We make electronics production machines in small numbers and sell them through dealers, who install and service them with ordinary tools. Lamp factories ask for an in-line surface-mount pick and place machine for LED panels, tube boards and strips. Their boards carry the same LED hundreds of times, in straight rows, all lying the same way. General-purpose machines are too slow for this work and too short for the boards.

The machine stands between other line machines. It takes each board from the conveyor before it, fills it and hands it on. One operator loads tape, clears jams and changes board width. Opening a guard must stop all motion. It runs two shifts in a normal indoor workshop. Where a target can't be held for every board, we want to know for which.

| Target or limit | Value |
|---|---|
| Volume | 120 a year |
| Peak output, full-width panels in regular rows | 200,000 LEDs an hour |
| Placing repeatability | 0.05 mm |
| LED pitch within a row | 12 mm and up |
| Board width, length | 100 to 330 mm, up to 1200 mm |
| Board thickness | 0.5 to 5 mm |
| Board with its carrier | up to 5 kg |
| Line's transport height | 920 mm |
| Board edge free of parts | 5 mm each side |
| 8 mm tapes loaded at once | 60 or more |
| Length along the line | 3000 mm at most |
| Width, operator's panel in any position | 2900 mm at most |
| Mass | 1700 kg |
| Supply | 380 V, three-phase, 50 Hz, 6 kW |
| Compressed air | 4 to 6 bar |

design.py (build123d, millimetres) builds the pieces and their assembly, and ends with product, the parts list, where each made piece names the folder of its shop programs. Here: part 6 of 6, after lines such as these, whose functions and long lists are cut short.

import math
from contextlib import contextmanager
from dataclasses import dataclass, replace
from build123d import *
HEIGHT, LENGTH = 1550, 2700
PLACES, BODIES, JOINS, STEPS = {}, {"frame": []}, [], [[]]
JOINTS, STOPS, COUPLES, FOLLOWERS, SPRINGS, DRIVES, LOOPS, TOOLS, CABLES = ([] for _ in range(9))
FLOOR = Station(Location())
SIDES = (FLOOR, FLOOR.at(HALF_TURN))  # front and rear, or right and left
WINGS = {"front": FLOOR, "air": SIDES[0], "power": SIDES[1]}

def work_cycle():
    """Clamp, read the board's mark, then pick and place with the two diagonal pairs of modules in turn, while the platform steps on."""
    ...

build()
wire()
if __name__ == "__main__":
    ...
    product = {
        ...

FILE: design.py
        # Rails: 380 V 3~ N 16 A from the inlet gland through the main switch to the main breaker; from there to the transformer, which stays on,
        #   and through contactor 3 (on the IO module) to the vacuum pump (2 A);
        #   220 V 3~ 16 A from the transformer through contactors 1 and 2 in series to the drive fuses, and from a fuse of its own to each of the nine servo drives;
        #   220 V 1~ through the branch breakers to power supply (6 A), feeder supply (6 A) and computer (4 A);
        #   24 V 25 A from the power supply to the fuse block (22 A are drawn): to the fans, to the safety relay and the drives' control supply (6 A), to the IO module (6 A),
        #   and through the fourth poles of contactors 1 and 2 to the stepper drivers and the valve terminal (10 A);
        #   24 V 40 A from the feeder supply through contactor 4 and the feeder fuses to the four socket rails (8 mm, 10 A; a full bank draws 4.3 A, 8.5 A at its peak);
        #   air at 6 bar from its gland through the regulator and the dump valve; vacuum from the pump.
        # Earth: the bar has a wire to the supply, the transformer, the frame, each tray, both lower ends, both housings, the hatch and the four bay panels.
        #   Motors and units have an earth core in their cables; arches, lids, hoods and console carry 24 V only.
        # Each module, through its energy chain: mover (8 mm, 9 A peak) and read head (5 mm) on its traverse drive; lift servo, brake and
        #   encoder (9 mm hybrid, 8 A peak) on its lift drive; valve board (6 mm, 24 V 0.8 A and RS-485) on the IO module; vacuum and blow-off hoses;
        #   the mark camera on the computer. The valve board switches the 17 valves and reads both pressure switches.
        # Platform: servo (9 mm, 17 A peak) and encoder (6 mm) on the platform drive. Through the energy chain under the deck: both belt motors and the
        #   width motor (5 mm, 3 A) on the stepper drivers, three board sensors on the IO module, the hoses of table and board stop from the valve terminal.
        # IO module: five home switches, push buttons, lamps, tower, valve terminal, board handshake, the safety relay's state, and the bus of the socket rails (5 mm).
        #   Computer: all drives, the IO module, five cameras, monitor and keyboard.
        # Safety relay, in two channels: four stop buttons, two hood switches, three pane switches, two light curtains, and both reset buttons. It orders a quick stop of each
        #   servo drive at once (5 mm; a head stands after 0.09 s and 135 mm), and after 0.3 s takes their torque off and drops contactors 1, 2 and 4 and the dump valve;
        #   the lift brakes close. When the mains fail, the drives short their windings, and the shock absorbers take what is left.
        "cables": CABLES,
        "order": STEPS[0],
        "show": work_cycle(),
        "spec": {"size": [None, LENGTH, None], "grams": 1700000, "volts": 380, "watts": 6000},
    }
